**Kick-off: vacuum lifter for roof panels**

Roofing contractors lay long sandwich panels from a mobile crane. Slings mark the edges and block the joint with the next panel, so they want a crane-hung vacuum lifter that grips the top face. We plan 40 a year.

**Load**
- Rated load 300 kg. Proof load is twice that, without lasting set.
- Panels 4.5 to 8 m long, 1,040 mm wide and 160 mm thick, with thin steel faces. The top face has lines 0.6 mm deep and 6 mm wide every 55 mm, and may bow 20 mm over the length.
- Roof slopes to 8° along the panel.
- Stay 50 mm clear of both long edges at landing.

**Safety**
- After any single leak the panel stays level, with a holding factor of at least 2.
- If power fails, that factor lasts 5 minutes.
- Until the panel is just above its place, it must stay up even if all suction is lost.
- People on the roof must see and hear a weak grip, also when the supply is dead.

**Use**
- The crane gives a hook to DIN 15401 no. 2.5 and no power. One charge lasts an 8-hour shift.
- At full reach the crane lifts little, so the lifter with its sling may weigh 160 kg at most.
- It is reset by hand for other panel lengths, and goes on a truck bed 4.3 m long.
- It stays outdoors in rain and dust, and gets jolts of 2 g.

**Shop**
We are a lifting-gear maker with a general metal shop: machining, welding, sheet and tube work. The trade's usual suppliers are within reach for castings, forgings, rubber and plastic parts, coatings, electronics and hydraulics.

## Design

**How much suction, and where**

The load is 300 x 9.81 = 2,943 N. After one leak I still need twice that, so the cups form two separate circuits and either must hold 5,886 N alone. I count on -0.6 bar and a 200 mm sealing edge in a 230 mm cup: 0.06 x 31,416 mm² = 1,885 N a cup. Four cups a circuit would reach a factor of 2.6, but they would lose the factor of 2 at -0.47 bar. Six give 11.3 kN, a factor of 3.8, and with the panel level may fall to -0.31 bar. On a lined face that will leak a little, and with five minutes to survive, I take six: twelve cups in all.

If each circuit fed one end, a burst hose would drop that end. I put the rows in pairs, at 1,880 and 2,220 mm from the middle at both ends. One circuit feeds the two outer rows and the other the two inner rows, so the panel stays level on either.

Why so far out? An 8 m panel at the rated load weighs 368 N/m. Held at 2,050 mm on average, it overhangs 1.95 m and bends with 368 x 1.95²/2 = 700 N m. Cups at 1,200 mm under a short frame would double that.

**A frame that shortens**

A rigid frame would be 4.67 m long over its cups, too long for the truck and for the shortest panels. So 50 x 50 x 2.5 tubes slide in 60 x 60 x 3 main beams, with pin holes 200 mm apart. Pushed in by 400 mm, the lifter is 3.87 m long.

With suction on, the worst case for an extension is the outer circuit carrying alone. Each beam then takes 736 N at 870 mm from the main beam's mouth, and with its own hardware about 735 N m. Over 6.8 cm³ that is 108 MPa, and about 203 MPa at proof load, against 355 for S355. A single central beam of this tube would see about 400 MPa and yield. Two beams at 410 mm centres also leave a place between them for the control box. The main beams see about 0.8 kN m between the lugs, or 70 MPa.

The sliding fit has 2 mm a side, for the weld seam, the zinc and both tubes' tolerances. The 16 mm pin sits in a 17.5 mm hole in the extension and a 20 mm hole in the main beam, so it sinks with the extension, carries none of the vertical load and comes out by hand. The price is droop: 4 mm over 700 mm of overlap puts the outer row about 2 mm lower than the inner one before anything bends.

Crossbars of 30 x 30 x 2 tube hang from short sleeves on the extensions. One M8 screw in a sleeve's corner presses the beam into the opposite corner, which takes up the play.

**Letting each cup find the panel**

Each cup hangs on two stems 130 mm apart, one on each side of the crossbar. Their eyes share a 10 mm axle, which turns in a hollow M16 x 1.5 bolt. At 60 N m this bolt clamps a spacer between two slotted cheeks, so a cup can be moved 100 mm across the panel. A single central stem would have to pass the crossbar or hang below it, and would add height.

The cup swivels 5° across the panel and tilts about 4° along it. Springs under the eyes let it rise 15 mm. Landed, the frame sinks about 6 mm into them. A 20 mm bow is under 2 mm from row to row on an 8 m panel, and about 4.5 mm on a 4.5 m one.

In the lift each stem hangs on a cellular polyurethane buffer. Since the outer rows droop, their buffers are longer and softer: 25 mm free and 20 N/mm, against 18 mm and 28 N/mm. Past the rated load, or already at it when the inner rows carry alone, washers land on steel.

The cup plate is 20 mm of 6061, because the stems' threads must end blind above the vacuum and a G1/8 port enters at the rim. The EPDM seal stretches over its spigot. Its lip stands 2.5 mm proud of ribs that keep the thin steel face from being drawn in.

**Air and power**

The reserves are two 60 x 60 x 2 tubes of 4.1 litres. They lie on the main beams in forks, held by four star knobs, and two bearers between them carry the box. They are tank and base frame in one, and the whole unit lifts off.

Six cups with their hoses and filter hold about 2.2 litres by my estimate. Opening a reserve at -0.72 bar to them gives 0.72 x 4.1/6.3 = 0.47 bar at once, and the pump does the rest. It is a bought 12 V diaphragm unit, 32 L/min at 5.5 A, switched on at -0.65 bar and off at -0.72. The valves are impulse types that stay put without current, and check valves guard each reserve, so a flat battery vents nothing. Release needs the toggle and the red button together.

One pump serves both reserves. After a burst hose, bare check valves would let the open circuit take all that it moves, and the sound one would live on its reserve alone. So each check valve has a 0.7 mm throttle, which at 12 L/min a mm² lets 0.385 x 12 = 4.6 L/min in from an open circuit. If the pump's flow falls evenly from 32 L/min to nothing at -0.85 bar, and the sound circuit leaks another 0.4 L/min, the pump settles at 0.85 x (1 - 5/32) = 0.72 bar below the air and keeps that circuit past -0.6. A second pump would do the same for 1.6 kg and a larger box. The price is time: the last (0.6 - 0.47) x 6.3 = 0.8 litres a circuit take about 25 s, against 10 without throttles.

Vacuum switches at -0.6 bar on both circuits lie in series behind the green lamp, so an open lead also puts it out. A weak grip also starts a sounder and the flashing red lamp. A 9 V cell drives both when the supply fails, since a green lamp that is merely dark would warn nobody by light. Together they take 0.16 A. The lamp needs 8 V, and an alkaline cell sinks below that with most of its 0.5 Ah still in it. If a tenth is usable, the lamp flashes for 0.05/0.16 = 0.3 h, or nearly 20 minutes, against the five that the suction must last. The red lamp tells of a low battery too, but then the green one stays lit while the grip is good.

The 18 Ah battery runs the pump for about 2.6 h if 80% is usable, a third of a shift. The lid with its dials needs up to about 3.5 N m to stay at any angle, and two 3 N m torque hinges give that.

Main hoses are 10 mm and branches 8 mm. The main hoses to the rows run in guide tubes along the inner faces of the main beams, with a loop for each inner row's travel. Quick couplings free each end, and coloured rings tell the circuits apart.

**Hanging it up**

Four legs meet about 2 m above the panel at a swivelling master link, 110 x 60 mm inside. Two are wire ropes and two are chains with shortening claws; taking up a little under 0.4 m of chain gives 10°. If only two diagonal legs carry, each sees (300 + 127) x 9.81/2/0.81 = 2.6 kN, and a rope perhaps 3 kN at full slope. It is rated at 4.9 kN.

Two ratchet straps go under the panel from eyes on the extensions, and come off just before landing. If suction fails, a strap's flattest side pulls 736/sin 29° = 1.5 kN, against 10 kN. The eyes sit 60 mm further out than the outer row, so with the load shared evenly an extension then bends to about 115 MPa.

**Making and servicing it**

At 40 a year, sawn tube, laser-cut plate, bending, turning and welding suit nearly everything. Steel frames are zinc-coated after welding. The box and lid are folded 2 mm aluminium, and the switch pod is printed in nylon. Only the seal, at 480 a year and with an undercut bead, earns a mould.

Cups go onto the crossbars first, then the crossbars onto the extensions. The base unit is laid in the forks, the ends are slid in and pinned, and the hoses coupled. In service, seals peel off by hand, filter bowls and reserves have drains, and the box opens with one thumb screw.

**Check against the brief**

- Factor of 2 after a leak, panel level: met by calculation, 3.8; at 8° with a friction of 0.2 it is 11,310/(2,914 + 410/0.2) = 2.3. With one circuit wide open, the throttles let the pump keep the other past -0.6 bar, as long as that one leaks no more than about 0.4 L/min; to be tested on a lined face.
- Proof load and 2 g: 203 MPa in the extensions at proof load, and 2 x 108 = 216 MPa at 2 g, which doubles the hardware's weight too, against 355 by calculation; to be tested.
- Panels of 4.5 to 8 m: met; the cups span 3.87 to 4.67 m.
- Bow of 20 mm: met; sink, bow and droop take 6 + 4.5 + 2 = 12.5 mm of the cups' 15 mm. Sealing on the lines: to be tested.
- Slope of 8°: met, 10°. One circuit then needs a friction of 0.06 at -0.6 bar, and 0.17 at -0.31 bar.
- Edges: met, 73 mm clear with the cups fully out, against 50.
- Five minutes without power: a circuit may leak (0.6 - 0.31) x 6.3/5 = 0.37 L/min with the panel level; to be tested. At 8° twice the load mustn't slide either: with a friction of 0.2 on a wet face that takes (5,829 + 819/0.2)/188,496 = 0.053 N/mm², or -0.53 bar, which leaves 0.09 L/min.
- Holding without suction: met statically with the panel level; a sudden drop into the straps is to be tested. Missed for a wet panel at 8°, which needs a friction of 0.14 not to slide out of them, and wet webbing doesn't assure that. A third strap, from the one beneath the panel round its low end and up to the frame, must bar that slide; its pull has to be worked out, and so has how it suits every panel length and comes off at landing.
- Warning by light and sound: the light is met for people who look down on the lifter, also when the supply is dead; how long an aged cell keeps the lamp above 8 V is to be tested. Missed from beside or below, where the reserves or the panel can hide the lamps. The red lamp must give way to one on a mast at each end of the frame, since the ends of an 8 m panel would hide a lamp in the middle; the masts' height and a backup cell for two lamps have to be worked out. The sound isn't shown yet: what is left of the sounder's 95 dB at the ends of an 8 m panel must be worked out against the noise of a site, also on the 9 V cell.
- Crane hook: met; a link of 110 x 60 mm inside takes hooks up to no. 2.5. Resetting by hand: to be tested, since each end slides as one piece of about 35 kg.
- Truck bed: met, 3.87 m against 4.3.
- Mass: I estimate 127 kg with the sling, though a heavier tally of the pieces reaches 142 kg. Both are under 160; to be weighed.
- Eight-hour shift: depends on how often the pump runs. Through the throttles it needs about a minute a lift to reach -0.72 bar again, so its 2.6 h are about 150 lifts, less what leaks, lamps and controls cost; to be tested.
- Rain and dust: gaskets, sealed controls and drains are in place; to be tested. The cup springs and pin clips are still of blackened steel, which rusts outdoors, and must be of stainless.

Some weak spots remain. The stems share unevenly, from about 65 to 190 N at rated load by estimate. The thick cup plates weigh about 2.2 kg each. The axles are greased but unsealed, so seals or a greasing interval must be settled before release. The slots end 312 mm from the middle, so ribbed panels with valleys at 333 mm need longer crossbars.

**A panel that can slip, and a lamp that can't be seen**

The model that follows has neither the third strap nor the masts yet. Both hold up its release; they add perhaps 3.5 kg, which takes the heavier tally to 145.5 kg, still under 160; the whole is to be weighed with them.

design.py (build123d, millimetres) builds the pieces and their assembly, and ends with product, the parts list, where each made piece names the folder of its shop programs. Its other words: bodies: what moves as one, the first standing still; joins: how the copies of a body hold; joints: a tree, each at 0 in the pose drawn; springs: their two ends; cables: drawn only; order: each copy with the way it comes from, and how far; show: about six seconds of the product at work; stands: false if it is held, hung or bolted down; mounted: what a wall, door or bench holds; carries: the load of its use; yearly: how many are made in a year; spec: the ratings, loads, sizes and flows of such a product; drives: what moves each axis; tools: tool points with their payload. Part 1 of 4:

FILE: design.py
"""Crane-hung vacuum lifter for sandwich roof panels: a battery base unit on a telescopic twin-beam traverse with twelve cups.

x runs across the panel, y along the beams. Names that end in _H are heights above the top of the panel.
"""
import math

from build123d import *


# ---------------------------------------------------------------- threads: (major diameter, pitch)
M4, M5, M6, M8, M10 = (4, 0.7), (5, 0.8), (6, 1), (8, 1.25), (10, 1.5)
M16_FINE, M16_PANEL, M50_PANEL = (16, 1.5), (16, 1), (50, 1.5)
G18, G14 = (9.728, 0.907), (13.157, 1.337)  # ISO 228 pipe threads G1/8 and G1/4
TAP_DRILL = {M4: 3.3, M5: 4.2, M6: 5, M8: 6.8, M10: 8.5, G18: 8.8, G14: 11.8}
CLEAR = {M4: 4.5, M5: 5.5, M6: 6.6, M8: 9, M10: 11}
SPANNER = {5: 8, 8: 13, 10: 16, 16: 24}
DRILL_POINT = 118

# ---------------------------------------------------------------- the load
PANEL_L, PANEL_LEFT, PANEL_RIGHT = 8000, -500, 540
PANEL_T = 160
PANEL_TONGUE, PANEL_RIB_PITCH = 15, 55
RATED_KG = 300

# ---------------------------------------------------------------- traverse
BEAM_X, BEAM_H = 205, 142
MAIN, MAIN_L = 60, 2700
MAIN_WALL = 3  # its bore clears the extension by 2 a side, for the weld seam, the zinc and both tubes' tolerances
BEAM_TOP_H, INNER_FACE_X, OUTER_FACE_X = BEAM_H + MAIN / 2, BEAM_X - MAIN / 2, BEAM_X + MAIN / 2
EXT, EXT_END_Y = 50, 2305
EXT_WALL, OVERLAP = 2.5, 700
EXT_L = EXT_END_Y - MAIN_L / 2 + OVERLAP
EXT_STEP, EXT_STEPS = 200, 3  # pin holes
PIN_Y, PIN_D = 1320, 16
EXT_HOLE, MAIN_HOLE = 17.5, 20  # the pin sinks with the extension, which so rests in its tube and never on the pin
PIN_HEAD_D, PIN_HEAD_L, PIN_L, PIN_TIP = 25, 14, 73, 3
CLIP_AT, CLIP_WIRE, CLIP_HOLE, CLIP_SPRING = MAIN + 3, 3, 3.3, 0.8
PLUG_T = 5
LUG_Y, LUG_T, LUG_BASE, LUG_FOOT, LUG_RISE, LUG_R, LUG_HOLE = 1300, 10, 84, 6, 25, 27, 28
GUIDE_D, GUIDE_WALL, GUIDE_FROM_Y, GUIDE_L, GUIDE_H = 18, 1.5, 720, 625, 163
GUIDE_X = INNER_FACE_X - GUIDE_D / 2
EDGE_BUSH_T, EDGE_BUSH_IN = 3, 8
STRAP_Y = 2280
EYELET_T, EYELET_W, EYELET_OUT, EYELET_HOLE = 6, 40, 18, 22

# ---------------------------------------------------------------- crossbars
OUTER_ROW_Y, INNER_ROW_Y, CUP_PITCH = 2220, 1880, 300
SLEEVE_L, SLEEVE_WALL = 40, 4
SLEEVE_PLAY = (MAIN - 2 * SLEEVE_WALL - EXT) / 2  # the clamp screw presses the beam into the opposite corner
SLEEVE_CORNER = (MAIN / 2 - 2 * SLEEVE_WALL) * math.sqrt(2) + 2 * SLEEVE_WALL
BEAM_CORNER = (EXT / 2 - 2 * EXT_WALL - SLEEVE_PLAY) * math.sqrt(2) + 2 * EXT_WALL
CLAMP_SCREW_L, WELD_NUT_T = 20, 6.5
BAR, BAR_L = 30, 660
BAR_WALL = 2
BAR_H = BEAM_H + SLEEVE_PLAY - MAIN / 2 - BAR / 2
CHEEK_L, CHEEK_T, CHEEK_BELOW, CHEEK_ABOVE, CHEEK_R = 136, 3, 16, 28, 4
SLOT_TRAVEL, SLOT_W = 50, 16.5
MANIFOLD_X, MANIFOLD_L, MANIFOLD_W = -130, 50, 25
GALLERY_OUT, GALLERY_UP, MANIFOLD_STUD_X, MANIFOLD_STUD_DOWN = 10, 3, 17, 9

# ---------------------------------------------------------------- cup suspension
AXLE_H, STEM_Y, FLOAT, SWIVEL = 68, 65, 15, 5
SLIDER_AF, SLIDER_HEAD, SLIDER_OUT, SLIDER_BORE, SLIDER_THREAD_L = 22, 9, 20.5, 10.2, 23
SLIDER_L = BAR + 2 * CHEEK_T + SLIDER_OUT
SPACER_D, SPACER_BORE, SPACER_L = 24, 16.5, BAR - 0.1
EYE_D, EYE_T, EYE_SHANK, EYE_BORE, END_PLAY = 32, 15, 20, 18, 0.5
EYE_REACH = STEM_Y - (SLIDER_L + SLIDER_OUT) / 2 - END_PLAY
AXLE_D, AXLE_HOLE, AXLE_SEAT = 10, 10.1, 12.5
AXLE_L = 2 * (STEM_Y - EYE_REACH + AXLE_SEAT - END_PLAY)
CUP_D, CUP_H = 230, 32
UNDER_EYE = AXLE_H - EYE_T / 2 - CUP_H
BUFFER_D, BUFFER_BORE, BUFFER_TRAVEL, POCKET_DEPTH = 24, 15, 6, 10
INNER_BUFFER_FREE, OUTER_BUFFER_FREE = 18, 25  # the outer rows' buffers bear sooner, since the beams' ends droop under load
BUFFER_FITTED = POCKET_DEPTH + BUFFER_TRAVEL
STEM_D, STEM_FOOT, STEM_NOSE, RELIEF_D, RELIEF_W = 14, 13, 16, 7.8, 2.5
STEM_L = UNDER_EYE + EYE_T + BUFFER_TRAVEL
TOMMY_D, TOMMY_Z, FOOT_RELIEF_D, FOOT_RELIEF_W = 4, 7, 6.2, 2
BUSH_D, BUSH_BORE, BUSH_FLANGE_D, BUSH_FLANGE_T = EYE_BORE + 0.1, 14.5, 26, 1.5
BUSH_SPIGOT_D, BUSH_RELIEF_D = 19.5, 16.5
BUSH_UP, BUSH_DOWN = EYE_T - POCKET_DEPTH - 0.5, UNDER_EYE - FLOAT
SPRING_D, SPRING_WIRE, SPRING_COILS, SPRING_FREE = 24, 1.8, 3, 35
SPRING_FITTED = UNDER_EYE - BUSH_FLANGE_T
BIG_WASHER_D, BIG_WASHER_T = 30, 2.5

# ---------------------------------------------------------------- cup
PLATE_T, PLATE_EDGE = 20, 1.5
SPIGOT_D, SPIGOT_LAND, SPIGOT_LEAD, GROOVE_W, GROOVE_DEPTH = 214, 2, 0.5, 3, 1.5
SPIGOT_L = SPIGOT_LAND + GROOVE_W
PORT_DOWN, PORT_TURN = 7.5, 12
INLET_R, INLET_SLOT_W, INLET_SPOKE = 80, 12, 4
SEAL_H = CUP_H - PLATE_T
SEAL_WALL, SEAL_RIB_RADII, SEAL_RIB_W, SEAL_GAP = 3, (30, 62, 100), 5, 6
SEAL_STRETCH, NOTCH_W, NOTCH_DEPTH = 1.5, 4, 2
LIP_SQUEEZE, LIP_FLARE, LIP_KNEE, LIP_T = 2.5, 4, 4, 1.5
SCREEN_D, SCREEN_T = 16, 3

# ---------------------------------------------------------------- base frame
TANK, TANK_L, CAP_T, CAP_DRAIN_DOWN = 60, 1318, 6, 19
TANK_WALL = 2
TANK_H = BEAM_TOP_H + TANK / 2
TANK_TOP_H = TANK_H + TANK / 2
BOSS_Y, PLUG_OUT, BOSS_D, BOSS_L, BOSS_SPIGOT = 585, 12, 24, 10, 18
KNOB_Y, CROSS_TUBE_D, CROSS_TUBE_WALL = 640, 16, 2.5
KNOB_H = TANK_TOP_H + CROSS_TUBE_D / 2
FORK_T, FORK_W, FORK_GAP, FORK_ABOVE = 4, 50, 62, 18
FORK_H = BEAM_H - MAIN / 2 - FORK_T
FORK_RISE = KNOB_H + FORK_ABOVE - FORK_H
CROSS_TUBE_L = FORK_GAP - 0.4
BEARER_Y, BEARER_T, BEARER_W, BEARER_RISE, BOLT_X = 225, 4, 40, 60, 110
PAD_L, PAD_W, PAD_T, PAD_PITCH = 50, 24, 8, 30
CATCH_X, CATCH_D, CATCH_RISE, THUMB_SCREW_L = -218, 16, 16, 12
BAIL_PLATE_L, BAIL_PLATE_W, SIDE_PLATE_T, BAIL_PITCH = 290, 44, 8, 240
LAMP_Y, LAMP_PLATE_L, LAMP_SPOTS = 465, 110, ((-35, 9), (35, -4))
LAMP_D, LAMP_BASE_L, LENS_L = 60, 22, 45
LENS_THREAD, LENS_SPIGOT, LENS_WALL = (52, 1.5), 6, 2
FILTER_Y, FILTER_PAD_H, FILTER_W, FILTER_L, FILTER_HEAD = 430, 216, 64, 48, 30
FILTER_X = INNER_FACE_X - PAD_T - FILTER_W / 2
FILTER_TAB_T, BOWL_D, BOWL_L, BOWL_WALL, BOWL_DRAIN_D = 3, 46, 90, 2.5, 6
BOWL_NECK_D, BOWL_NECK_L, BAYONET_SPAN, BAYONET_W = 44, 6, 52, 12

# ---------------------------------------------------------------- control box
SHEET_T, CORNER_GAP = 2, 0.2
BOX_W, BOX_L, BOX_DEPTH, BOX_H = 340, 490, 110, 160
LID_W, LID_L, LID_DEPTH, LID_TOP_H = 360, 500, 45, 279
GASKET_T, GASKET_W, GASKET_IN = 10, 14, 4
FLAT_SEAL_T, FLAT_SEAL_SQUEEZED = 2, 1.6  # under the dials and the pod
BLANK_X, BLANK_Y = -155, (-210, -160)  # two sealed screws in the lid
HINGE_Y, HINGE_OFF, HINGE_HOLE, HINGE_LEAF, HINGE_LEAF_T = 190, 8, 18, 29, 6
HINGE_X, HINGE_H = LID_W / 2 + HINGE_OFF, TANK_TOP_H + PAD_T + HINGE_OFF
LID_OPEN = 90 + 2 * math.degrees(math.atan((HINGE_OFF - HINGE_LEAF_T) / HINGE_LEAF))  # the leaves meet
TAB_W, TAB_RISE, TAB_REACH, TAB_R, TAB_HOLE = 50, 24, 48, 6, 8
GAUGE_X, GAUGE_Y, METER_Y, GAUGE_HOLE, GAUGE_BEZEL, GAUGE_DEPTH = -57, 200, 75, 50.5, 58, 26
DIAL_D, WINDOW_D, WINDOW_Z = 45, 47, (0, 2)
CLINCH_HOLE, STANDOFF_HOLE = 6.4, 4.2
POD_W, POD_OUT, POD_TALL, POD_WALL, POD_R, POD_H = 164, 80, 56, 3, 4, 190
POD_SCREW_X, POD_SCREW_Z = 74, 17
CONTROL_PITCH, CONTROL_HOLE = 32, 16.4
BUMPER_L, BUMPER_W, BUMPER_T, BUMPER_DOWN = 156, 17, 3, 12
HOSE_D, BRANCH_D, POD_CABLE_D = 10, 8, 8
LINE_X, LINE_H, GROMMET_HOLE = 150, 183, 14
POD_WIRE_X, LAMP_WIRE_X = -48, -115
EXHAUST_X, SILENCER_D, SILENCER_L = -98, 18, 30
VENT_X, VENT_H, VENT_D, DRAIN_D = (-60, -20, 20, 60), 254, 10, 4
GLAND_HOLE, GLAND_L, GLAND_THREAD_L = 16.2, 25, 8
JACK_X, BREAKER_X, SOUNDER_X, REAR_H, SOUNDER_HOLE = -20, 15, 60, 205, 30.5

# ---------------------------------------------------------------- inside the box, all
TRAY_W, TRAY_L = 328, 478
TRAY_H = BOX_H + 2 * SHEET_T
BATTERY_AT, BATTERY_W, BATTERY_L, BATTERY_T, TERMINAL_Y, TERMINAL_Z = (48, -45), 167, 181, 77, 70, 58
HOLDER_W, HOLDER_FOOT, HOLDER_ARM, HOLDER_LIP, FOAM_T, FOAM_SQUEEZED = 60, 24, 40, 22, 6, 4
HOLDER_GAP, HOLDER_SPAN = BATTERY_W + 1, BATTERY_L + 1
HOLDER_STUD_X = HOLDER_GAP / 2 + 16
PUMP_AT, PUMP_FEET, MOUNT_D, MOUNT_L, PUMP_FOOT_T, PUMP_PORT_Z, PUMP_HEAD_D = (92, -183), ((-72, -34), (-72, 34), (47, 0)), 15, 10, 3, 67, 76
PUMP_AXIS_Z = 29
CHARGER_AT, CHARGER_PITCH = (-5, 125), 92
RELAY_AT, RELAY_W, RELAY_T, RELAY_LUG = (-62, 190), 28, 25, 24
BLOCK_Y, BLOCK_L, BLOCK_W, BLOCK_T, FLANGE_W, FLANGE_T, BLOCK_STUD_Y = -135, 120, 30, 34, 18, 5, 53
BLOCK_AXIS = LINE_H - TRAY_H
VALVE_PORT_Y, VALVE_SCREW_X, PASSAGE_D, RING_SEAT_D, RING_SEAT_DEPTH = 12, 10, 6, 12, 1.5
CHECK_Y, GAUGE_PORT_Y, SWITCH_Y = 13, -14, 35
VALVE_T, VALVE_L, COIL_L, COIL_T, SPOOL_D, SPOOL_HALF, SPOOL_STROKE = 24, 84, 32, 32, 10, 28, 4
BOARD_AT, BOARD_W, BOARD_L, BOARD_T, BOARD_R, BOARD_HOLE, STANDOFF_L = (-102, 40), 74, 180, 1.6, 3, 3.2, 10
BOARD_HOLES = [(x, y) for x in (-32, 32) for y in (-85, 0, 85)]
SOCKETS = {"supply": (2, -82), "pod": (27, -56), "valve A": (-30, -56), "valve B": (10, -56), "switch A": (-30, -38), "switch B": (-30, -20),
           "pump switch A": (-30, 14), "pump switch B": (-30, 30), "meter": (30, 12), "pump": (30, 30), "sounder": (19, 82), "green": (-18, 82), "red": (0, 82)}
BOARD_H = TRAY_H - SHEET_T + STANDOFF_L

# ---------------------------------------------------------------- sling and safety straps
HOOK_EYE_Z, HOOK_EYE_R, HOOK_EYE_WIRE = 49, 12.5, 8
HOOK_SECTIONS = [(-27, 7, -80, 4, 4.5), (-24, -5, -70, 9, 8), (-15, -17.5, -40, 14, 12), (0, -23.5, 0, 17, 14), (17, -17, 45, 18, 14),
                 (23.5, 0, 90, 17, 13.5), (18, 17, 125, 15, 12), (7, 28, 128, 12, 10), (0, 38, 110, 10, 7)]  # x, z, heading, depth, thickness
LATCH_AT, LATCH_RIVET, LATCH_W, LATCH_T = (5.5, 29), 2.5, 12, 0.7
HOOK_SEAT = 27.8  # from the lug's hole to the middle of the hook's saddle
HOOK_BEARS = HOOK_EYE_Z + HOOK_EYE_R - HOOK_EYE_WIRE / 2
RING_H, RING_X, RING_R, RING_WIRE, CLEVIS_PIN = 1990, 18, 30, 10, 13
PITCH_H = RING_H + RING_R - RING_WIRE / 2 - CLEVIS_PIN / 2
ROPE_D, THIMBLE_R, THIMBLE_L = 7, 13, 55
CHAIN_SQUARE, CHAIN_PITCH, CHAIN_INSIDE, CHAIN_LINKS, END_LINK_PITCH = 5.5, 18, 8, 112, 36
WEB_W, WEB_T = 35, 2
LABEL_FROM, LABEL_L, LABEL_T = 45, 80, 0.5
SNAP_R, SNAP_WIRE, SNAP_NECK, SNAP_HUB, SNAP_L, SNAP_BAR, SNAP_DROP = 25, 10, 52, 18, 112, 7, 27
SNAP_X = BEAM_X + EXT / 2 + EYELET_OUT + EYELET_HOLE / 2 + SNAP_R - SNAP_WIRE / 2 - 0.5
RATCHET_R, RATCHET_L, RATCHET_H, RATCHET_SPOOL = 15, 95, -28, 14
RATCHET_X = PANEL_LEFT - RATCHET_R
DECK = PANEL_T + WEB_T  # top of the panel above the floor

X, Y, Z = Vector(1, 0, 0), Vector(0, 1, 0), Vector(0, 0, 1)
ON_BASE = (Align.CENTER, Align.CENTER, Align.MIN)


# ================================================================ features that many pieces share
def rod(d, start, along, length, mode=Mode.ADD):
    with Locations(Plane(origin=start, z_dir=along)):
        Cylinder(d / 2, length, align=ON_BASE, mode=mode)


def peg(d, z0, z1, mode=Mode.ADD):
    rod(d, (0, 0, z0), Z, z1 - z0, mode)


def block(xs, ys, zs, mode=Mode.ADD):
    with Locations((xs[0], ys[0], zs[0])):
        Box(xs[1] - xs[0], ys[1] - ys[0], zs[1] - zs[0], align=Align.MIN, mode=mode)


def wire(line, d):
    path = Wire(line.edges())
    with BuildSketch(Plane(origin=path @ 0, z_dir=path % 0)) as section:
        Circle(d / 2)
    sweep(section.sketch, path)


def hexagon(across, z0, z1):
    with BuildSketch(Plane.XY.offset(z0)) as flats:
        RegularPolygon(across / 2, 6, major_radius=False)
    extrude(Plane.XY.offset(z0) * flats.sketch_local, z1 - z0)


def half_section(*points):
    """An outline of (radius, z) to revolve about Z."""
    with BuildSketch(Plane.XZ) as section:
        Polygon(*points, align=None)
    return section.sketch


def tube_section(side, wall):
    """Cold-formed square tube to EN 10219, lying along Y."""
    with BuildSketch(Plane.XZ) as section:
        RectangleRounded(side, side, 2 * wall)
        RectangleRounded(side - 2 * wall, side - 2 * wall, wall, mode=Mode.SUBTRACT)
    return section.sketch


def channel_section(plane, width, height, t):
    """A bent U of those outside sizes, with inside radius t, standing on the plane's origin."""
    with BuildSketch(plane) as section:
        with Locations((0, height)):
            RectangleRounded(width, 2 * height, 2 * t)
            RectangleRounded(width - 2 * t, 2 * height - 2 * t, t, mode=Mode.SUBTRACT)
        with Locations((0, 2 * height)):
            Rectangle(2 * width, 2 * height, mode=Mode.SUBTRACT)
    return section.sketch


def strip_section(t, radius, *points):
    """A strip of thickness t along a centre line of (x, z)."""
    with BuildSketch(Plane.XZ) as section:
        with BuildLine():
            FilletPolyline(*points, radius=radius)
        trace(line_width=t)
    return section.sketch


def folded_tray(width, length, depth):
    """A tray with four walls that meet corner to corner, where they are TIG-welded; the reliefs at their feet stay open, and drain it."""
    t = SHEET_T
    extrude(channel_section(Plane.XZ, width, depth, t), length / 2 - 2 * t, both=True)
    extrude(channel_section(Plane.YZ, length, depth, t), width / 2 - 2 * t, both=True)
    with Locations(*[(s * (width - t) / 2, 0, 2 * t) for s in (-1, 1)]):
        Box(t, length - 2 * (t + CORNER_GAP), depth - 2 * t, align=ON_BASE)
    with Locations(*[(0, s * (length - t) / 2, 2 * t) for s in (-1, 1)]):
        Box(width - 2 * (t + CORNER_GAP), t, depth - 2 * t, align=ON_BASE)


def hole(at, along, d, depth, ream=None, sink=None, flat=False):
    """A drilled hole; depth is that of its full diameter, and a flat one is counterbored."""
    return {"at": Vector(at), "along": along, "d": d, "depth": depth, "ream": ream, "sink": sink, "flat": flat, "thread": None}


def tapped(at, along, thread, thread_depth, depth):
    return {**hole(at, along, TAP_DRILL[thread], depth), "thread": thread, "thread_depth": thread_depth}


def point_length(d):
    return d / 2 / math.tan(math.radians(DRILL_POINT / 2))


def drill(holes):
    for h in holes:
        r = (h["ream"] or h["d"]) / 2
        side = [(h["sink"] / 2, 0), (r, h["sink"] / 2 - r)] if h["sink"] else [(r, 0)]
        if h["thread"]:
            side = [(h["thread"][0] / 2, 0), (h["thread"][0] / 2, h["thread_depth"]), (r, h["thread_depth"])]
        outline = half_section((0, 0), *side, (r, h["depth"]), (0, h["depth"] + (0 if h["flat"] else point_length(h["d"]))))
        place = Plane(origin=h["at"], z_dir=h["along"])
        revolve(place * outline, Axis(h["at"], h["along"]), mode=Mode.SUBTRACT)


# ================================================================ traverse
MAIN_HOLES = [hole((-MAIN / 2, y, 0), X, MAIN_HOLE, MAIN + 1) for y in (-PIN_Y, PIN_Y)]
EXT_HOLES = [hole((-EXT / 2, EXT_END_Y - EXT_L / 2 - PIN_Y - k * EXT_STEP, 0), X, EXT_HOLE, EXT + 1) for k in range(EXT_STEPS)]
FORK_HOLES = [hole((-FORK_GAP / 2 - FORK_T, 0, KNOB_H - FORK_H), X, CLEAR[M10], FORK_GAP + 2 * FORK_T + 1)]
PIN_HOLES = [hole((-PIN_D / 2, 0, CLIP_AT), X, CLIP_HOLE, PIN_D + 1)]
PIN_PROFILE = [(PIN_D / 2 - 1.5, PIN_L), (PIN_D / 2, PIN_L - PIN_TIP), (PIN_D / 2, 0), (PIN_HEAD_D / 2 - 0.5, 0), (PIN_HEAD_D / 2, -0.5),
               (PIN_HEAD_D / 2, 1 - PIN_HEAD_L), (PIN_HEAD_D / 2 - 1, -PIN_HEAD_L)]


def make_main_beam():
    with BuildPart() as beam:
        extrude(tube_section(MAIN, MAIN_WALL), MAIN_L / 2, both=True)
        drill(MAIN_HOLES)
    return beam.part


def make_extension_beam():
    with BuildPart() as beam:
        extrude(tube_section(EXT, EXT_WALL), EXT_L / 2, both=True)
        drill(EXT_HOLES)
    return beam.part


def make_sling_lug():
    half, rise = LUG_BASE / 2, LUG_RISE - LUG_FOOT
    touch = math.acos(LUG_R / math.hypot(half, rise)) - math.atan2(rise, half)
    x, y = LUG_R * math.cos(touch), LUG_RISE + LUG_R * math.sin(touch)
    with BuildPart() as lug:
        with BuildSketch():
            with BuildLine():
                Polyline((-x, y), (-half, LUG_FOOT), (-half, 0), (half, 0), (half, LUG_FOOT), (x, y))
                ThreePointArc((x, y), (0, LUG_RISE + LUG_R), (-x, y))
            make_face()
            with Locations((0, LUG_RISE)):
                Circle(LUG_HOLE / 2, mode=Mode.SUBTRACT)
        extrude(amount=LUG_T)
    return lug.part


def make_strap_eye():
    with BuildPart() as eye:
        with BuildSketch():
            Rectangle(EYELET_OUT, EYELET_W, align=(Align.MIN, Align.CENTER))
            with Locations((EYELET_OUT, 0)):
                Circle(EYELET_W / 2)
                Circle(EYELET_HOLE / 2, mode=Mode.SUBTRACT)
            Rectangle(EYELET_W, EYELET_W, align=(Align.MAX, Align.CENTER), mode=Mode.SUBTRACT)
        extrude(amount=EYELET_T)
    return eye.part


def make_fork():
    """Stirrup round a main beam, whose legs take a reserve tube between them."""
    with BuildPart() as fork:
        extrude(channel_section(Plane.XZ, FORK_GAP + 2 * FORK_T, FORK_RISE, FORK_T), FORK_W / 2, both=True)
        drill(FORK_HOLES)
    return fork.part


def make_hose_guide():
    with BuildPart() as guide:
        peg(GUIDE_D, 0, GUIDE_L)
        peg(GUIDE_D - 2 * GUIDE_WALL, 0, GUIDE_L, Mode.SUBTRACT)
    return guide.part


def make_edge_bush():
    """It keeps the hose off the guide's sawn edge."""
    with BuildPart() as bush:
        peg(GUIDE_D - 0.5, 0, EDGE_BUSH_T)
        peg(GUIDE_D - 2 * GUIDE_WALL + 0.08, -EDGE_BUSH_IN, 0)
        peg(HOSE_D + 2, -EDGE_BUSH_IN, EDGE_BUSH_T, Mode.SUBTRACT)
        fillet(bush.edges().group_by(Axis.Z)[-1], 1)
    return bush.part


def make_beam_pin():
    with BuildPart() as pin:
        revolve(half_section((0, PIN_L), *PIN_PROFILE, (0, -PIN_HEAD_L)), Axis.Z)
        drill(PIN_HOLES)
    return pin.part


def make_pin_clip():
    """Its straight leg lies along Y in the pin's cross hole, and the other springs round the pin."""
    hug = (PIN_D + CLIP_WIRE) / 2
    waist = hug - CLIP_SPRING
    with BuildPart() as clip:
        with BuildLine() as legs:
            Line((0, -11.5), (0, 30))
            RadiusArc((0, 30), (14, 30), 7)
            Spline((14, 30), (8, 12), (waist, 4.5), (hug, 0), (waist, -4.5), (9, -8), (11.5, -12), tangents=((0, -1), (1, -1)))
        wire(legs.line, CLIP_WIRE)
    return clip.part


def make_end_plug():
    """Its ribs stand 1 mm larger until they are driven in"""
    inside = EXT - 2 * EXT_WALL
    with BuildPart() as plug:
        with BuildSketch():
            RectangleRounded(EXT, EXT, 2 * EXT_WALL)
        extrude(amount=PLUG_T)
        fillet(plug.edges().group_by(Axis.Z)[-1], 2)
        with BuildSketch():
            RectangleRounded(inside - 3, inside - 3, EXT_WALL)
        extrude(amount=-16)
        with BuildSketch(*[Plane.XY.offset(z) for z in (-5, -10, -15)]):
            RectangleRounded(inside + 0.08, inside + 0.08, EXT_WALL)
        extrude(amount=1.5)
        block((3.5 - inside / 2, inside / 2 - 3.5), (3.5 - inside / 2, inside / 2 - 3.5), (-16, 0), Mode.SUBTRACT)
    return plug.part


# ================================================================ crossbars
DIAGONAL = (X + Z).normalized()
SLEEVE_HOLES = [hole(DIAGONAL * SLEEVE_CORNER, -DIAGONAL, 8.5, 12)]
MANIFOLD_HOLES = [tapped((-MANIFOLD_L / 2, GALLERY_OUT, GALLERY_UP), X, G18, 8, MANIFOLD_L / 2),
                  tapped((MANIFOLD_L / 2, GALLERY_OUT, GALLERY_UP), -X, G18, 8, MANIFOLD_L / 2),
                  tapped((0, MANIFOLD_W, GALLERY_UP), -Y, G14, 9, 13),
                  tapped((0, GALLERY_OUT, BAR / 2), -Z, G18, 7, BAR / 2 - GALLERY_UP - 1),
                  *[hole((s * MANIFOLD_STUD_X, MANIFOLD_W, -MANIFOLD_STUD_DOWN), -Y, CLEAR[M6], MANIFOLD_W + 1) for s in (-1, 1)]]


def make_sleeve():
    with BuildPart() as sleeve:
        extrude(tube_section(MAIN, SLEEVE_WALL), SLEEVE_L / 2, both=True)
        drill(SLEEVE_HOLES)
    return sleeve.part


def make_crossbar():
    with BuildPart() as bar:
        extrude(tube_section(BAR, BAR_WALL), BAR_L / 2, both=True)
    return bar.part


def make_rail_cheek():
    """Each pair is welded on with its spacer clamped between them."""
    with BuildPart() as cheek:
        with BuildSketch():
            with Locations((0, (CHEEK_ABOVE - CHEEK_BELOW) / 2)):
                RectangleRounded(CHEEK_L, CHEEK_ABOVE + CHEEK_BELOW, CHEEK_R)
            SlotCenterToCenter(2 * SLOT_TRAVEL, SLOT_W, mode=Mode.SUBTRACT)
        extrude(amount=CHEEK_T)
    return cheek.part


def make_manifold():
    """One G1/4 inlet, and a G1/8 outlet for each cup of the row."""
    with BuildPart() as manifold:
        Box(MANIFOLD_L, MANIFOLD_W, BAR, align=(Align.CENTER, Align.MIN, Align.CENTER))
        drill(MANIFOLD_HOLES)
    return manifold.part


# ================================================================ cup and its suspension
EYE_HOLES = [hole((0, 0, EYE_T), -Z, EYE_BORE - 0.25, EYE_T + 2, ream=EYE_BORE), hole((0, 0, EYE_T), -Z, BUFFER_D, POCKET_DEPTH, flat=True),
             hole((0, EYE_REACH, EYE_T / 2), -Y, AXLE_HOLE, AXLE_SEAT, flat=True)]
STEM_HOLES = [hole((-STEM_D / 2, 0, TOMMY_Z), X, TOMMY_D, STEM_D + 1)]
PORT_WAY = (-X).rotate(Axis.Z, PORT_TURN)
PORT_AT = PORT_WAY * CUP_D / 2 + Z * (PLATE_T - PORT_DOWN)
PLATE_HOLES = [*[tapped((0, y, PLATE_T), -Z, M8, STEM_FOOT + 2, STEM_FOOT + 4) for y in (-STEM_Y, STEM_Y)],
               tapped(PORT_AT, -PORT_WAY, G18, 8, 11), hole(PORT_AT, -PORT_WAY, PASSAGE_D, CUP_D / 2 - INLET_R),
               hole(PORT_WAY * INLET_R, Z, SCREEN_D, SCREEN_T), hole(PORT_WAY * INLET_R, Z, PASSAGE_D, PLATE_T - PORT_DOWN + 1)]


def make_slide_bush():
    """Hollow bolt that clamps the cup's place in the slots, at 60 N m; the axle turns in it, and its ends keep the eyes."""
    r = M16_FINE[0] / 2
    with BuildPart() as bush:
        hexagon(SLIDER_AF, -SLIDER_HEAD, 0)
        revolve(half_section((0, -SLIDER_OUT), (r, -SLIDER_OUT), (r, SLIDER_L - 1), (r - 1, SLIDER_L), (0, SLIDER_L)), Axis.Z)
        peg(SLIDER_BORE, -SLIDER_OUT, SLIDER_L, Mode.SUBTRACT)
    return bush.part


def make_rail_spacer():
    with BuildPart() as spacer:
        peg(SPACER_D, 0, SPACER_L)
        chamfer(spacer.edges().filter_by(GeomType.CIRCLE).sort_by(Axis.Z)[-1], 0.5)
        peg(SPACER_BORE, 0, SPACER_L, Mode.SUBTRACT)
    return spacer.part


def make_axle():
    """It lies shut in between the blind holes of two eyes, which so take their spacing from the cup's stems."""
    with BuildPart() as axle:
        peg(AXLE_D, -AXLE_L / 2, AXLE_L / 2)
        chamfer(axle.edges().filter_by(GeomType.CIRCLE), 1)
    return axle.part


def make_stem_eye():
    with BuildPart() as eye:
        with BuildSketch() as outline:
            Circle(EYE_D / 2)
            Rectangle(EYE_SHANK, EYE_REACH, align=(Align.CENTER, Align.MIN))
            fillet([v for v in outline.vertices() if 1 < v.Y < EYE_REACH - 1], 8)
        extrude(amount=EYE_T)
        drill(EYE_HOLES)
    return eye.part


def make_guide_bush():
    """The spring bears on its flange and keeps it in the eye; its lower end stops the cup's rise.

    Only the short land at its top guides the stem, so that the cup tilts 4 degrees along the beam.
    """
    bore, relief, seat, flange, spigot = BUSH_BORE / 2, BUSH_RELIEF_D / 2, BUSH_D / 2, BUSH_FLANGE_D / 2, BUSH_SPIGOT_D / 2
    with BuildPart() as bush:
        revolve(half_section((bore, BUSH_UP), (seat - 0.5, BUSH_UP), (seat, BUSH_UP - 1), (seat, 0), (flange, 0), (flange, -BUSH_FLANGE_T), (spigot, -BUSH_FLANGE_T),
                             (spigot, -BUSH_DOWN), (relief, -BUSH_DOWN), (relief, -BUSH_FLANGE_T - 1), (bore, -BUSH_FLANGE_T)), Axis.Z)
    return bush.part


def make_cup_stem():
    """A tommy bar screws it home in the plate's blind hole, on thread locker."""
    foot, foot_neck, nose, neck, stem = M8[0] / 2, FOOT_RELIEF_D / 2, M10[0] / 2, RELIEF_D / 2, STEM_D / 2
    top = STEM_L + STEM_NOSE
    with BuildPart() as part:
        revolve(half_section((0, -STEM_FOOT), (foot - 1, -STEM_FOOT), (foot, 1 - STEM_FOOT), (foot, -FOOT_RELIEF_W), (foot_neck, -FOOT_RELIEF_W), (foot_neck, 0), (stem, 0),
                             (stem, STEM_L - 0.5), (stem - 0.5, STEM_L), (neck, STEM_L), (neck, STEM_L + RELIEF_W), (nose, STEM_L + RELIEF_W),
                             (nose, top - 1), (nose - 1, top), (0, top)), Axis.Z)
        drill(STEM_HOLES)
    return part.part


def make_buffer():
    """Pushed into the eye's pocket, and drawn as fitted. The load hangs on it, so that the stems share it; past the rated load, the washer lands on the eye."""
    return make_washer(BUFFER_BORE, BUFFER_D + 0.08, BUFFER_FITTED)


def make_cup_spring():
    with BuildPart() as spring:
        peg(SPRING_D, 0, SPRING_FITTED)
        peg(SPRING_D - 2 * SPRING_WIRE, 0, SPRING_FITTED, Mode.SUBTRACT)
    return spring.part


def make_cup_plate():
    """The port is the only hole that opens into the vacuum."""
    rim, land, groove = CUP_D / 2, SPIGOT_D / 2, SPIGOT_D / 2 - GROOVE_DEPTH
    with BuildPart() as plate:
        revolve(half_section((0, 0), (land - SPIGOT_LEAD, 0), (land, SPIGOT_LEAD), (land, SPIGOT_LAND), (groove, SPIGOT_LAND), (groove, SPIGOT_L),
                             (rim - 0.5, SPIGOT_L), (rim, SPIGOT_L + 0.5), (rim, PLATE_T - PLATE_EDGE), (rim - PLATE_EDGE, PLATE_T), (0, PLATE_T)), Axis.Z)
        drill(PLATE_HOLES)
    return plate.part


def make_cup_seal():
    """Flared lip on a ribbed pad, whose collar is stretched over the plate's spigot, with its bead in the groove.

    Collar and lip are drawn free. The outer air presses the collar tighter on, and the panel presses the outer rib's unbroken ring
    against the plate. Whichever way round the seal is put on, its ring of slots lies under the plate's port.
    """
    lip, collar = CUP_D / 2, SPIGOT_D / 2 - SEAL_STRETCH
    root, bead, under, top = lip - LIP_FLARE, SEAL_H + SPIGOT_LAND, SEAL_H - SEAL_WALL, SEAL_H + SPIGOT_L
    with BuildPart() as seal:
        for r in SEAL_RIB_RADII:
            half = SEAL_RIB_W / 2
            revolve(half_section((r - half + 1, 0), (r + half - 1, 0), (r + half, under), (r - half, under)), Axis.Z)
        with PolarLocations(0, 3, 30, 180):
            Box(2 * INLET_R, SEAL_GAP, SEAL_GAP, align=ON_BASE, mode=Mode.SUBTRACT)
            Box(CUP_D, NOTCH_W, NOTCH_DEPTH, align=ON_BASE, mode=Mode.SUBTRACT)
        revolve(half_section((0, SEAL_H), (collar, SEAL_H), (collar, bead), (collar - GROOVE_DEPTH, bead), (collar - GROOVE_DEPTH, top - 1), (collar - GROOVE_DEPTH + 1, top),
                             (root, top), (root + 0.5, LIP_KNEE), (lip, -LIP_SQUEEZE), (lip - LIP_T, -LIP_SQUEEZE), (root - 2, LIP_KNEE), (root - SEAL_WALL, under), (0, under)), Axis.Z)
        with BuildSketch(Plane.XY.offset(under)):
            Circle(INLET_R + INLET_SLOT_W / 2)
            Circle(INLET_R - INLET_SLOT_W / 2, mode=Mode.SUBTRACT)
            with PolarLocations(0, 3, 30, 180):
                Rectangle(CUP_D, INLET_SPOKE, mode=Mode.SUBTRACT)
        extrude(amount=SEAL_WALL, mode=Mode.SUBTRACT)
    return seal.part


def make_inlet_screen():
    """Its rim is pressed into the port. The mesh is drawn as a few holes"""
    with BuildPart() as screen:
        with BuildSketch():
            Circle(SCREEN_D / 2 + 0.04)
            with GridLocations(5, 5, 2, 2):
                Rectangle(4, 4, mode=Mode.SUBTRACT)
        extrude(amount=SCREEN_T)
    return screen.part


# ================================================================ base frame
TANK_HOLES = [hole((TANK / 2, BOSS_Y, 0), -X, BOSS_SPIGOT + 0.25, TANK_WALL + 2), hole((-PLUG_OUT, BOSS_Y, TANK / 2), -Z, BOSS_SPIGOT + 0.25, TANK_WALL + 2)]
CAP_HOLES = [tapped((0, -CAP_DRAIN_DOWN, CAP_T), -Z, G14, CAP_T + 3, CAP_T + 5)]
BOSS_HOLES = [tapped((0, 0, BOSS_L), -Z, G14, BOSS_L + TANK_WALL + 3, BOSS_L + TANK_WALL + 6)]
PAD_HOLES = [tapped((0, s * PAD_PITCH / 2, PAD_T), -Z, M5, PAD_T + 2, PAD_T + 4) for s in (-1, 1)]
CATCH_HOLES = [tapped((0, 0, CATCH_RISE), -Z, M6, THUMB_SCREW_L, CATCH_RISE + 2)]
BAIL_HOLES = [tapped((0, s * BAIL_PITCH / 2, SIDE_PLATE_T), -Z, M8, SIDE_PLATE_T + 3, SIDE_PLATE_T + 5) for s in (-1, 1)]
LAMP_HOLES = [tapped((-up, y, SIDE_PLATE_T), -Z, M6, SIDE_PLATE_T + 3, SIDE_PLATE_T + 5) for y, up in LAMP_SPOTS]


def make_reserve_tube():
    """Vacuum reserve of one circuit, 4.1 litres."""
    with BuildPart() as tube:
        extrude(tube_section(TANK, TANK_WALL), TANK_L / 2, both=True)
        drill(TANK_HOLES)
    return tube.part


def make_reserve_cap():
    """Its hole, at the tube's floor, lets the zinc through and later drains the reserve."""
    with BuildPart() as cap:
        with BuildSketch():
            RectangleRounded(TANK - TANK_WALL, TANK - TANK_WALL, 1.5 * TANK_WALL)
        extrude(amount=CAP_T)
        drill(CAP_HOLES)
    return cap.part


def make_port_boss():
    with BuildPart() as boss:
        peg(BOSS_D, 0, BOSS_L)
        peg(BOSS_SPIGOT, -TANK_WALL, 0)
        chamfer(boss.edges().filter_by(GeomType.CIRCLE).sort_by(Axis.Z)[0], 0.5)
        drill(BOSS_HOLES)
    return boss.part


def make_cross_tube():
    with BuildPart() as tube:
        peg(CROSS_TUBE_D, -CROSS_TUBE_L / 2, CROSS_TUBE_L / 2)
        peg(CROSS_TUBE_D - 2 * CROSS_TUBE_WALL, -CROSS_TUBE_L / 2, CROSS_TUBE_L / 2, Mode.SUBTRACT)
    return tube.part


def make_bearer():
    with BuildPart() as bearer:
        extrude(channel_section(Plane.XZ, 2 * INNER_FACE_X, BEARER_RISE, BEARER_T), BEARER_W / 2, both=True)
        for x in (-BOLT_X, BOLT_X):
            rod(CLEAR[M8], (x, 0, 0), Z, BEARER_T, Mode.SUBTRACT)
    return bearer.part


def tapped_plate(width, length, t, holes):
    with BuildPart() as plate:
        with BuildSketch():
            RectangleRounded(width, length, 4)
        extrude(amount=t)
        drill(holes)
    return plate.part


def make_screw_pad():
    """Takes the screws of a hinge or a filter, so that none opens a reserve."""
    return tapped_plate(PAD_W, PAD_L, PAD_T, PAD_HOLES)


def make_bail_plate():
    """Its two tapped holes take a lifting bail when the base unit works without the traverse"""
    return tapped_plate(BAIL_PLATE_W, BAIL_PLATE_L, SIDE_PLATE_T, BAIL_HOLES)


def make_lamp_plate():
    return tapped_plate(BAIL_PLATE_W, LAMP_PLATE_L, SIDE_PLATE_T, LAMP_HOLES)


def make_catch_boss():
    with BuildPart() as boss:
        peg(CATCH_D, 0, CATCH_RISE)
        drill(CATCH_HOLES)
    return boss.part


def make_star_knob():
    with BuildPart() as knob:
        with BuildSketch(Plane.XY.offset(14)) as star:
            Circle(25)
            with PolarLocations(28, 7):
                Circle(8, mode=Mode.SUBTRACT)
            fillet(star.vertices(), 2)
        extrude(amount=14)
        peg(22, 0, 14)
        peg(M10[0], -80, 0)
    return knob.part


def make_test_plug():
    """Shuts the port by which a reserve is tested for leaks."""
    with BuildPart() as plug:
        peg(18, 0, 3)
        hexagon(13, 3, 9)
        peg(G14[0], -8, 0)
    return plug.part


def make_drain_plug():
    with BuildPart() as plug:
        peg(18, 0, 3)
        peg(G14[0], -8, 0)
        with BuildSketch(Plane.XY.offset(3)):
            RegularPolygon(3, 6, major_radius=False)
        extrude(amount=-7, mode=Mode.SUBTRACT)
    return plug.part


# ================================================================ control box
BOLT_SPOTS = [(x, y) for y in (-BEARER_Y, BEARER_Y) for x in (-BOLT_X, BOLT_X)]
POD_SCREWS = [(x, z) for x in (-POD_SCREW_X, POD_SCREW_X) for z in (-POD_SCREW_Z, POD_SCREW_Z)]
CONTROL_X = [(k - 1.5) * CONTROL_PITCH for k in range(4)]
GROMMETS = [(x, side) for side in (-1, 1) for x in (-LINE_X, LINE_X)]
WALL_HOLES = [*[(x, side, LINE_H, GROMMET_HOLE) for x, side in GROMMETS], *[(x, -1, POD_H + z, CLEAR[M4]) for x, z in POD_SCREWS],
              *[(x, side, VENT_H, VENT_D) for x in VENT_X for side in (-1, 1)], (LAMP_WIRE_X, 1, LINE_H, GLAND_HOLE),
              (POD_WIRE_X, -1, LINE_H, GROMMET_HOLE), (EXHAUST_X, -1, LINE_H, GLAND_HOLE),
              (JACK_X, 1, REAR_H, 8.2), (BREAKER_X, 1, REAR_H, 10.2), (SOUNDER_X, 1, REAR_H, SOUNDER_HOLE)]  # x, wall, height, diameter
DIAL_Y = (-GAUGE_Y, GAUGE_Y, METER_Y)
HINGE_SCREW_Y = [s * HINGE_Y + t * PAD_PITCH / 2 for s in (-1, 1) for t in (-1, 1)]
HINGE_SCREW_DOWN = LID_TOP_H - HINGE_H - HINGE_HOLE
HOLDER_STUDS = [(BATTERY_AT[0] + s * HOLDER_STUD_X, BATTERY_AT[1]) for s in (-1, 1)]
BLOCK_STUD_X = (BLOCK_W + FLANGE_W) / 2
BLOCK_STUDS = [(s * (BLOCK_STUD_X - LINE_X), s * (BLOCK_Y + t * BLOCK_STUD_Y)) for s in (1, -1) for t in (-1, 1)]
CHARGER_STUDS = [(CHARGER_AT[0], CHARGER_AT[1] + s * CHARGER_PITCH / 2) for s in (-1, 1)]
RELAY_STUD = (RELAY_AT[0], RELAY_AT[1] + RELAY_LUG)
PLATE_STUDS = HOLDER_STUDS + CHARGER_STUDS + [RELAY_STUD]
PUMP_STUDS = [(PUMP_AT[0] + x, PUMP_AT[1] + y) for x, y in PUMP_FEET]
STANDOFF_SPOTS = [(BOARD_AT[0] + x, BOARD_AT[1] + y) for x, y in BOARD_HOLES]
HOLDER_RISE = BATTERY_T + FOAM_SQUEEZED + SHEET_T
BLOCK_TOP_HOLES = [*[hole((0, s * VALVE_PORT_Y, BLOCK_T), -Z, PASSAGE_D, BLOCK_T - BLOCK_AXIS) for s in (-1, 1)],
                   *[tapped((s * VALVE_SCREW_X, 0, BLOCK_T), -Z, M4, 8, 10) for s in (-1, 1)],
                   *[hole((BLOCK_STUD_X, s * BLOCK_STUD_Y, FLANGE_T), -Z, CLEAR[M5], FLANGE_T + 1) for s in (-1, 1)]]
BLOCK_SIDE_HOLES = [*[h for s in (-1, 1) for h in (tapped((0, s * BLOCK_L / 2, BLOCK_AXIS), Y * -s, G14, 10, 13),
                                                   hole((0, s * BLOCK_L / 2, BLOCK_AXIS), Y * -s, 8, BLOCK_L / 2 - VALVE_PORT_Y + 3))],
                    tapped((BLOCK_W / 2, CHECK_Y, BLOCK_AXIS), -X, G14, 10, BLOCK_W / 2),
                    *[tapped((BLOCK_W / 2, y, BLOCK_AXIS), -X, G18, 8, BLOCK_W / 2) for y in (GAUGE_PORT_Y, -SWITCH_Y, SWITCH_Y)]]


def make_box():
    """Its vents, under the lid's skirt, let the battery's gas out, and the air for release in."""
    with BuildPart() as box:
        folded_tray(BOX_W, BOX_L, BOX_DEPTH)
        for x, y in BOLT_SPOTS:
            rod(CLEAR[M8], (x, y, 0), Z, SHEET_T, Mode.SUBTRACT)
        for x, side, h, d in WALL_HOLES:
            rod(d, (x, side * BOX_L / 2, h - BOX_H), Y * -side, SHEET_T, Mode.SUBTRACT)
    return box.part


def make_lid():
    """Drawn as it is folded, open side up: +x is the side of the catch."""
    with BuildPart() as lid:
        folded_tray(LID_W, LID_L, LID_DEPTH)
        for y in DIAL_Y:
            rod(GAUGE_HOLE, (-GAUGE_X, y, 0), Z, SHEET_T, Mode.SUBTRACT)
        for y in BLANK_Y:
            rod(CLINCH_HOLE, (-BLANK_X, y, 0), Z, SHEET_T, Mode.SUBTRACT)
        for y in HINGE_SCREW_Y:
            rod(CLINCH_HOLE, (-LID_W / 2, y, HINGE_SCREW_DOWN), X, SHEET_T, Mode.SUBTRACT)
    return lid.part


def make_lid_gasket():
    width, length = LID_W - 2 * GASKET_IN, LID_L - 2 * GASKET_IN
    with BuildPart() as gasket:
        with BuildSketch():
            RectangleRounded(width, length, 3)
            RectangleRounded(width - 2 * GASKET_W, length - 2 * GASKET_W, 3, mode=Mode.SUBTRACT)
        extrude(amount=GASKET_T)
    return gasket.part


def make_dial_gasket():
    return make_washer(GAUGE_HOLE, GAUGE_BEZEL, FLAT_SEAL_T)


def make_lid_tab():
    """It stops on the catch boss, which so sets the squeeze of the gasket."""
    t = SHEET_T
    with BuildPart() as tab:
        extrude(strip_section(t, 1.5 * t, (-TAB_REACH, t / 2), (-t / 2, t / 2), (-t / 2, TAB_RISE)), TAB_W / 2, both=True)
        fillet(tab.edges().filter_by(Axis.Z).group_by(Axis.X)[0], TAB_R)
        rod(TAB_HOLE, (CATCH_X + LID_W / 2, 0, 0), Z, t, Mode.SUBTRACT)
    return tab.part


def make_mounting_plate():
    with BuildPart() as plate:
        with BuildSketch():
            RectangleRounded(TRAY_W, TRAY_L, 6)
            for spots, d in ((BOLT_SPOTS, CLEAR[M8]), (BLOCK_STUDS + PLATE_STUDS + PUMP_STUDS, M5[0]), (STANDOFF_SPOTS, STANDOFF_HOLE)):
                with Locations(*spots):
                    Circle(d / 2, mode=Mode.SUBTRACT)
        extrude(amount=SHEET_T)
    return plate.part


def make_battery_clamp():
    """A hat over the battery, with a lip at each of its ends."""
    t = SHEET_T
    leg, lip, toe, top = (HOLDER_GAP + t) / 2, (HOLDER_SPAN + t) / 2, HOLDER_GAP / 2 + t + HOLDER_FOOT, HOLDER_RISE - t / 2
    with BuildPart() as clamp:
        extrude(strip_section(t, 1.5 * t, (-toe, t / 2), (-leg, t / 2), (-leg, top), (leg, top), (leg, t / 2), (toe, t / 2)), HOLDER_W / 2, both=True)
        arms = strip_section(t, 1.5 * t, (-lip, HOLDER_RISE - HOLDER_LIP), (-lip, top), (lip, top), (lip, HOLDER_RISE - HOLDER_LIP))
        extrude(arms.rotate(Axis.Z, 90), HOLDER_ARM / 2, both=True)
        for s in (-1, 1):
            rod(CLEAR[M6], (s * HOLDER_STUD_X, 0, 0), Z, t, Mode.SUBTRACT)
    return clamp.part


def make_battery_pad():
    with BuildPart() as pad:
        with BuildSketch():
            RectangleRounded(BATTERY_W - 10, HOLDER_W - 4, 3)
        extrude(amount=FOAM_T)
    return pad.part


def make_valve_block():
    """Two galleries, which only the valve joins: reserve, check valve and pump switch at +y; cups, gauge and vacuum switch at -y."""
    with BuildPart() as body:
        Box(BLOCK_W, BLOCK_L, BLOCK_T, align=ON_BASE)
        block((BLOCK_W / 2, BLOCK_W / 2 + FLANGE_W), (-BLOCK_L / 2, BLOCK_L / 2), (0, FLANGE_T))
        for s in (-1, 1):
            rod(RING_SEAT_D, (0, s * VALVE_PORT_Y, BLOCK_T), -Z, RING_SEAT_DEPTH, Mode.SUBTRACT)
        drill(BLOCK_TOP_HOLES + BLOCK_SIDE_HOLES)
    return body.part


def make_relay_board():
    with BuildPart() as board:
        with BuildSketch():
            RectangleRounded(BOARD_W, BOARD_L, BOARD_R)
            with Locations(*BOARD_HOLES):
                Circle(BOARD_HOLE / 2, mode=Mode.SUBTRACT)
        extrude(amount=BOARD_T)
    return board.part


def make_pod():
    """Switch housing, open toward the wall of the box, which is its z = 0; +y is up."""
    with BuildPart() as pod:
        with BuildSketch():
            RectangleRounded(POD_W, POD_TALL, POD_R)
        extrude(amount=POD_OUT)
        fillet(pod.edges().group_by(Axis.Z)[-1], POD_WALL)
        with BuildSketch() as room:
            Rectangle(POD_W - 2 * POD_WALL, POD_TALL - 2 * POD_WALL)
            with Locations(*[(x + math.copysign(2, x), z + math.copysign(2, z)) for x, z in POD_SCREWS]):
                RectangleRounded(14, 14, 4, mode=Mode.SUBTRACT)
        extrude(amount=POD_OUT - POD_WALL, mode=Mode.SUBTRACT)
        for x, z in POD_SCREWS:
            rod(M4[0] + 1, (x, z, 0), Z, 10, Mode.SUBTRACT)
        for x in CONTROL_X:
            rod(CONTROL_HOLE, (x, POD_TALL / 2, POD_OUT / 2), -Y, POD_WALL, Mode.SUBTRACT)
        rod(DRAIN_D, (0, -POD_TALL / 2, 2 * DRAIN_D), Y, POD_WALL, Mode.SUBTRACT)
    return pod.part


def make_pod_gasket():
    with BuildPart() as gasket:
        with BuildSketch():
            RectangleRounded(POD_W, POD_TALL, POD_R)
            RectangleRounded(2 * POD_SCREW_X - 12, POD_TALL - 4 * POD_WALL, POD_R, mode=Mode.SUBTRACT)
            with Locations(*POD_SCREWS):
                Circle(CLEAR[M4] / 2, mode=Mode.SUBTRACT)
        extrude(amount=FLAT_SEAL_T)
    return gasket.part


def make_pod_bumper():
    with BuildPart() as bumper:
        with BuildSketch():
            RectangleRounded(BUMPER_L, BUMPER_W, 2)
        extrude(amount=BUMPER_T)
    return bumper.part

# ================================================================ bought units of the box
def hinge_leaf(knuckles, pin):
    """A leaf along +x under the hinge's axis, which is Y."""
    with BuildPart() as leaf:
        block((7.5, HINGE_LEAF), (-PAD_L / 2, PAD_L / 2), (-HINGE_OFF, HINGE_LEAF_T - HINGE_OFF))
        for y0, y1 in knuckles:
            rod(14, (0, y0, 0), Y, y1 - y0)
            block((0, 8), (y0, y1), (-HINGE_OFF, HINGE_LEAF_T - HINGE_OFF))
        rod(6 if pin else 6.1, (0, -PAD_L / 2, 0), Y, PAD_L, Mode.ADD if pin else Mode.SUBTRACT)
        with Locations(*[(HINGE_HOLE, s * PAD_PITCH / 2, HINGE_LEAF_T - HINGE_OFF) for s in (-1, 1)]):
            CounterBoreHole(CLEAR[M5] / 2, 5.25, HINGE_LEAF_T / 2, HINGE_LEAF_T)
    return leaf.part


def make_fixed_leaf():
    return hinge_leaf([(-PAD_L / 2, -10.1), (10.1, PAD_L / 2)], True)


def make_lid_leaf():
    return hinge_leaf([(-10, 10)], False)


def make_thumb_screw():
    """It draws the lid down onto its gasket."""
    with BuildPart() as screw:
        shank(M6[0], THUMB_SCREW_L)
        peg(12, 0, 10)
        peg(24, 10, 15)
    return screw.part


def make_gauge_case():
    """The bezel's lip keeps the window on its step."""
    with BuildPart() as case:
        revolve(half_section((0, -GAUGE_DEPTH), (M50_PANEL[0] / 2, -GAUGE_DEPTH), (M50_PANEL[0] / 2, 0), (GAUGE_BEZEL / 2, 0), (GAUGE_BEZEL / 2 - 2, 3),
                             (DIAL_D / 2, 3), (DIAL_D / 2, -5), (0, -5)), Axis.Z)
        peg(WINDOW_D, *WINDOW_Z, Mode.SUBTRACT)
        peg(G18[0], -GAUGE_DEPTH, 9 - GAUGE_DEPTH, Mode.SUBTRACT)
    return case.part


def make_gauge_dial():
    with BuildPart() as dial:
        peg(DIAL_D, -5, -4)
        with BuildSketch(Plane.XY.offset(-4)):
            with PolarLocations(19, 11, -45, 270, endpoint=True):
                Rectangle(5, 1)
        extrude(amount=-0.4, mode=Mode.SUBTRACT)
        block((-1, 1), (-1, 1), (-4, -2))
    return dial.part


def make_gauge_pointer():
    with BuildPart() as pointer:
        peg(6, -4, -2)
        with BuildSketch(Plane.XY.offset(-3)):
            Polygon((-8, -1.5), (19, -0.4), (19, 0.4), (-8, 1.5), align=None)
        extrude(amount=0.8)
        block((-1, 1), (-1, 1), (-4, -2), Mode.SUBTRACT)
    return pointer.part


def make_gauge_window():
    with BuildPart() as window:
        peg(WINDOW_D, *WINDOW_Z)
    return window.part


def make_battery_meter():
    with BuildPart() as meter:
        revolve(half_section((0, -GAUGE_DEPTH), (M50_PANEL[0] / 2, -GAUGE_DEPTH), (M50_PANEL[0] / 2, 0), (GAUGE_BEZEL / 2, 0),
                             (GAUGE_BEZEL / 2 - 2, 4), (0, 4)), Axis.Z)
        block((-5, 5), (-16, 16), (3.4, 4), Mode.SUBTRACT)
        blades(-GAUGE_DEPTH, 10)
    return meter.part


def blades(z, pitch):
    """Two flat terminals under a part."""
    with Locations((-pitch / 2, 0, z - 6), (pitch / 2, 0, z - 6)):
        Box(0.8, 4.8, 6, align=ON_BASE)


def make_ring_nut(thread, outside, t):
    with BuildPart() as nut:
        with BuildSketch():
            RegularPolygon(outside / 2, 12)
            Circle(thread[0] / 2, mode=Mode.SUBTRACT)
        extrude(amount=t)
    return nut.part


def control_body():
    peg(22, 0, 3)
    peg(M16_PANEL[0], -24, 0)
    blades(-24, 8)


def make_push_button():
    with BuildPart() as button:
        control_body()
        peg(16, 3, 7)
        fillet(button.edges().sort_by(Axis.Z)[-1], 1.5)
    return button.part


def make_mode_switch():
    """It springs back to the middle from suction and from release."""
    with BuildPart() as switch:
        control_body()
        revolve(half_section((0, 3), (8, 3), (7, 9), (3.5, 13), (3, 24), (0, 25)), Axis.Z)
    return switch.part


def make_main_switch():
    with BuildPart() as switch:
        control_body()
        peg(20, 3, 9)
        with BuildSketch(Plane.XY.offset(9)):
            SlotOverall(18, 7)
        extrude(amount=9)
    return switch.part


def make_breaker():
    with BuildPart() as breaker:
        block((-14, 14), (-7, 7), (-30, 0))
        peg(10, 0, 10)
        peg(6, 10, 16)
        blades(-30, 14)
    return breaker.part


def make_sounder():
    with BuildPart() as sounder:
        peg(36, 0, 6)
        peg(30, -22, 0)
        peg(8, 2, 6, Mode.SUBTRACT)
        blades(-22, 12)
    return sounder.part


def make_charging_socket():
    with BuildPart() as socket:
        peg(10, 0, 2)
        peg(8, -8, 0)
        peg(6.5, -13, -8)
        peg(5.6, -6, 2, Mode.SUBTRACT)
        peg(2.1, -6, 0)
    return socket.part


def make_socket_cap():
    """Stretched over the socket's collar, and drawn free."""
    with BuildPart() as cap:
        peg(13, 0, 5)
        chamfer(cap.edges().sort_by(Axis.Z)[-1], 1)
        peg(9, 0, 2, Mode.SUBTRACT)
    return cap.part


def make_exhaust_silencer():
    """Its bulkhead thread takes the pump's exhaust through the wall. The pores are drawn as one hole"""
    with BuildPart() as silencer:
        peg(M16_FINE[0], -GLAND_THREAD_L, 0)
        hexagon(19, 0, 5)
        peg(SILENCER_D, 5, SILENCER_L)
        fillet(silencer.edges().sort_by(Axis.Z)[-1], 3)
        peg(G18[0], -GLAND_THREAD_L, 0, Mode.SUBTRACT)
        peg(8, 0, SILENCER_L - 4, Mode.SUBTRACT)
        rod(PASSAGE_D, (0, 0, SILENCER_L / 2), Y, SILENCER_D, Mode.SUBTRACT)
    return silencer.part
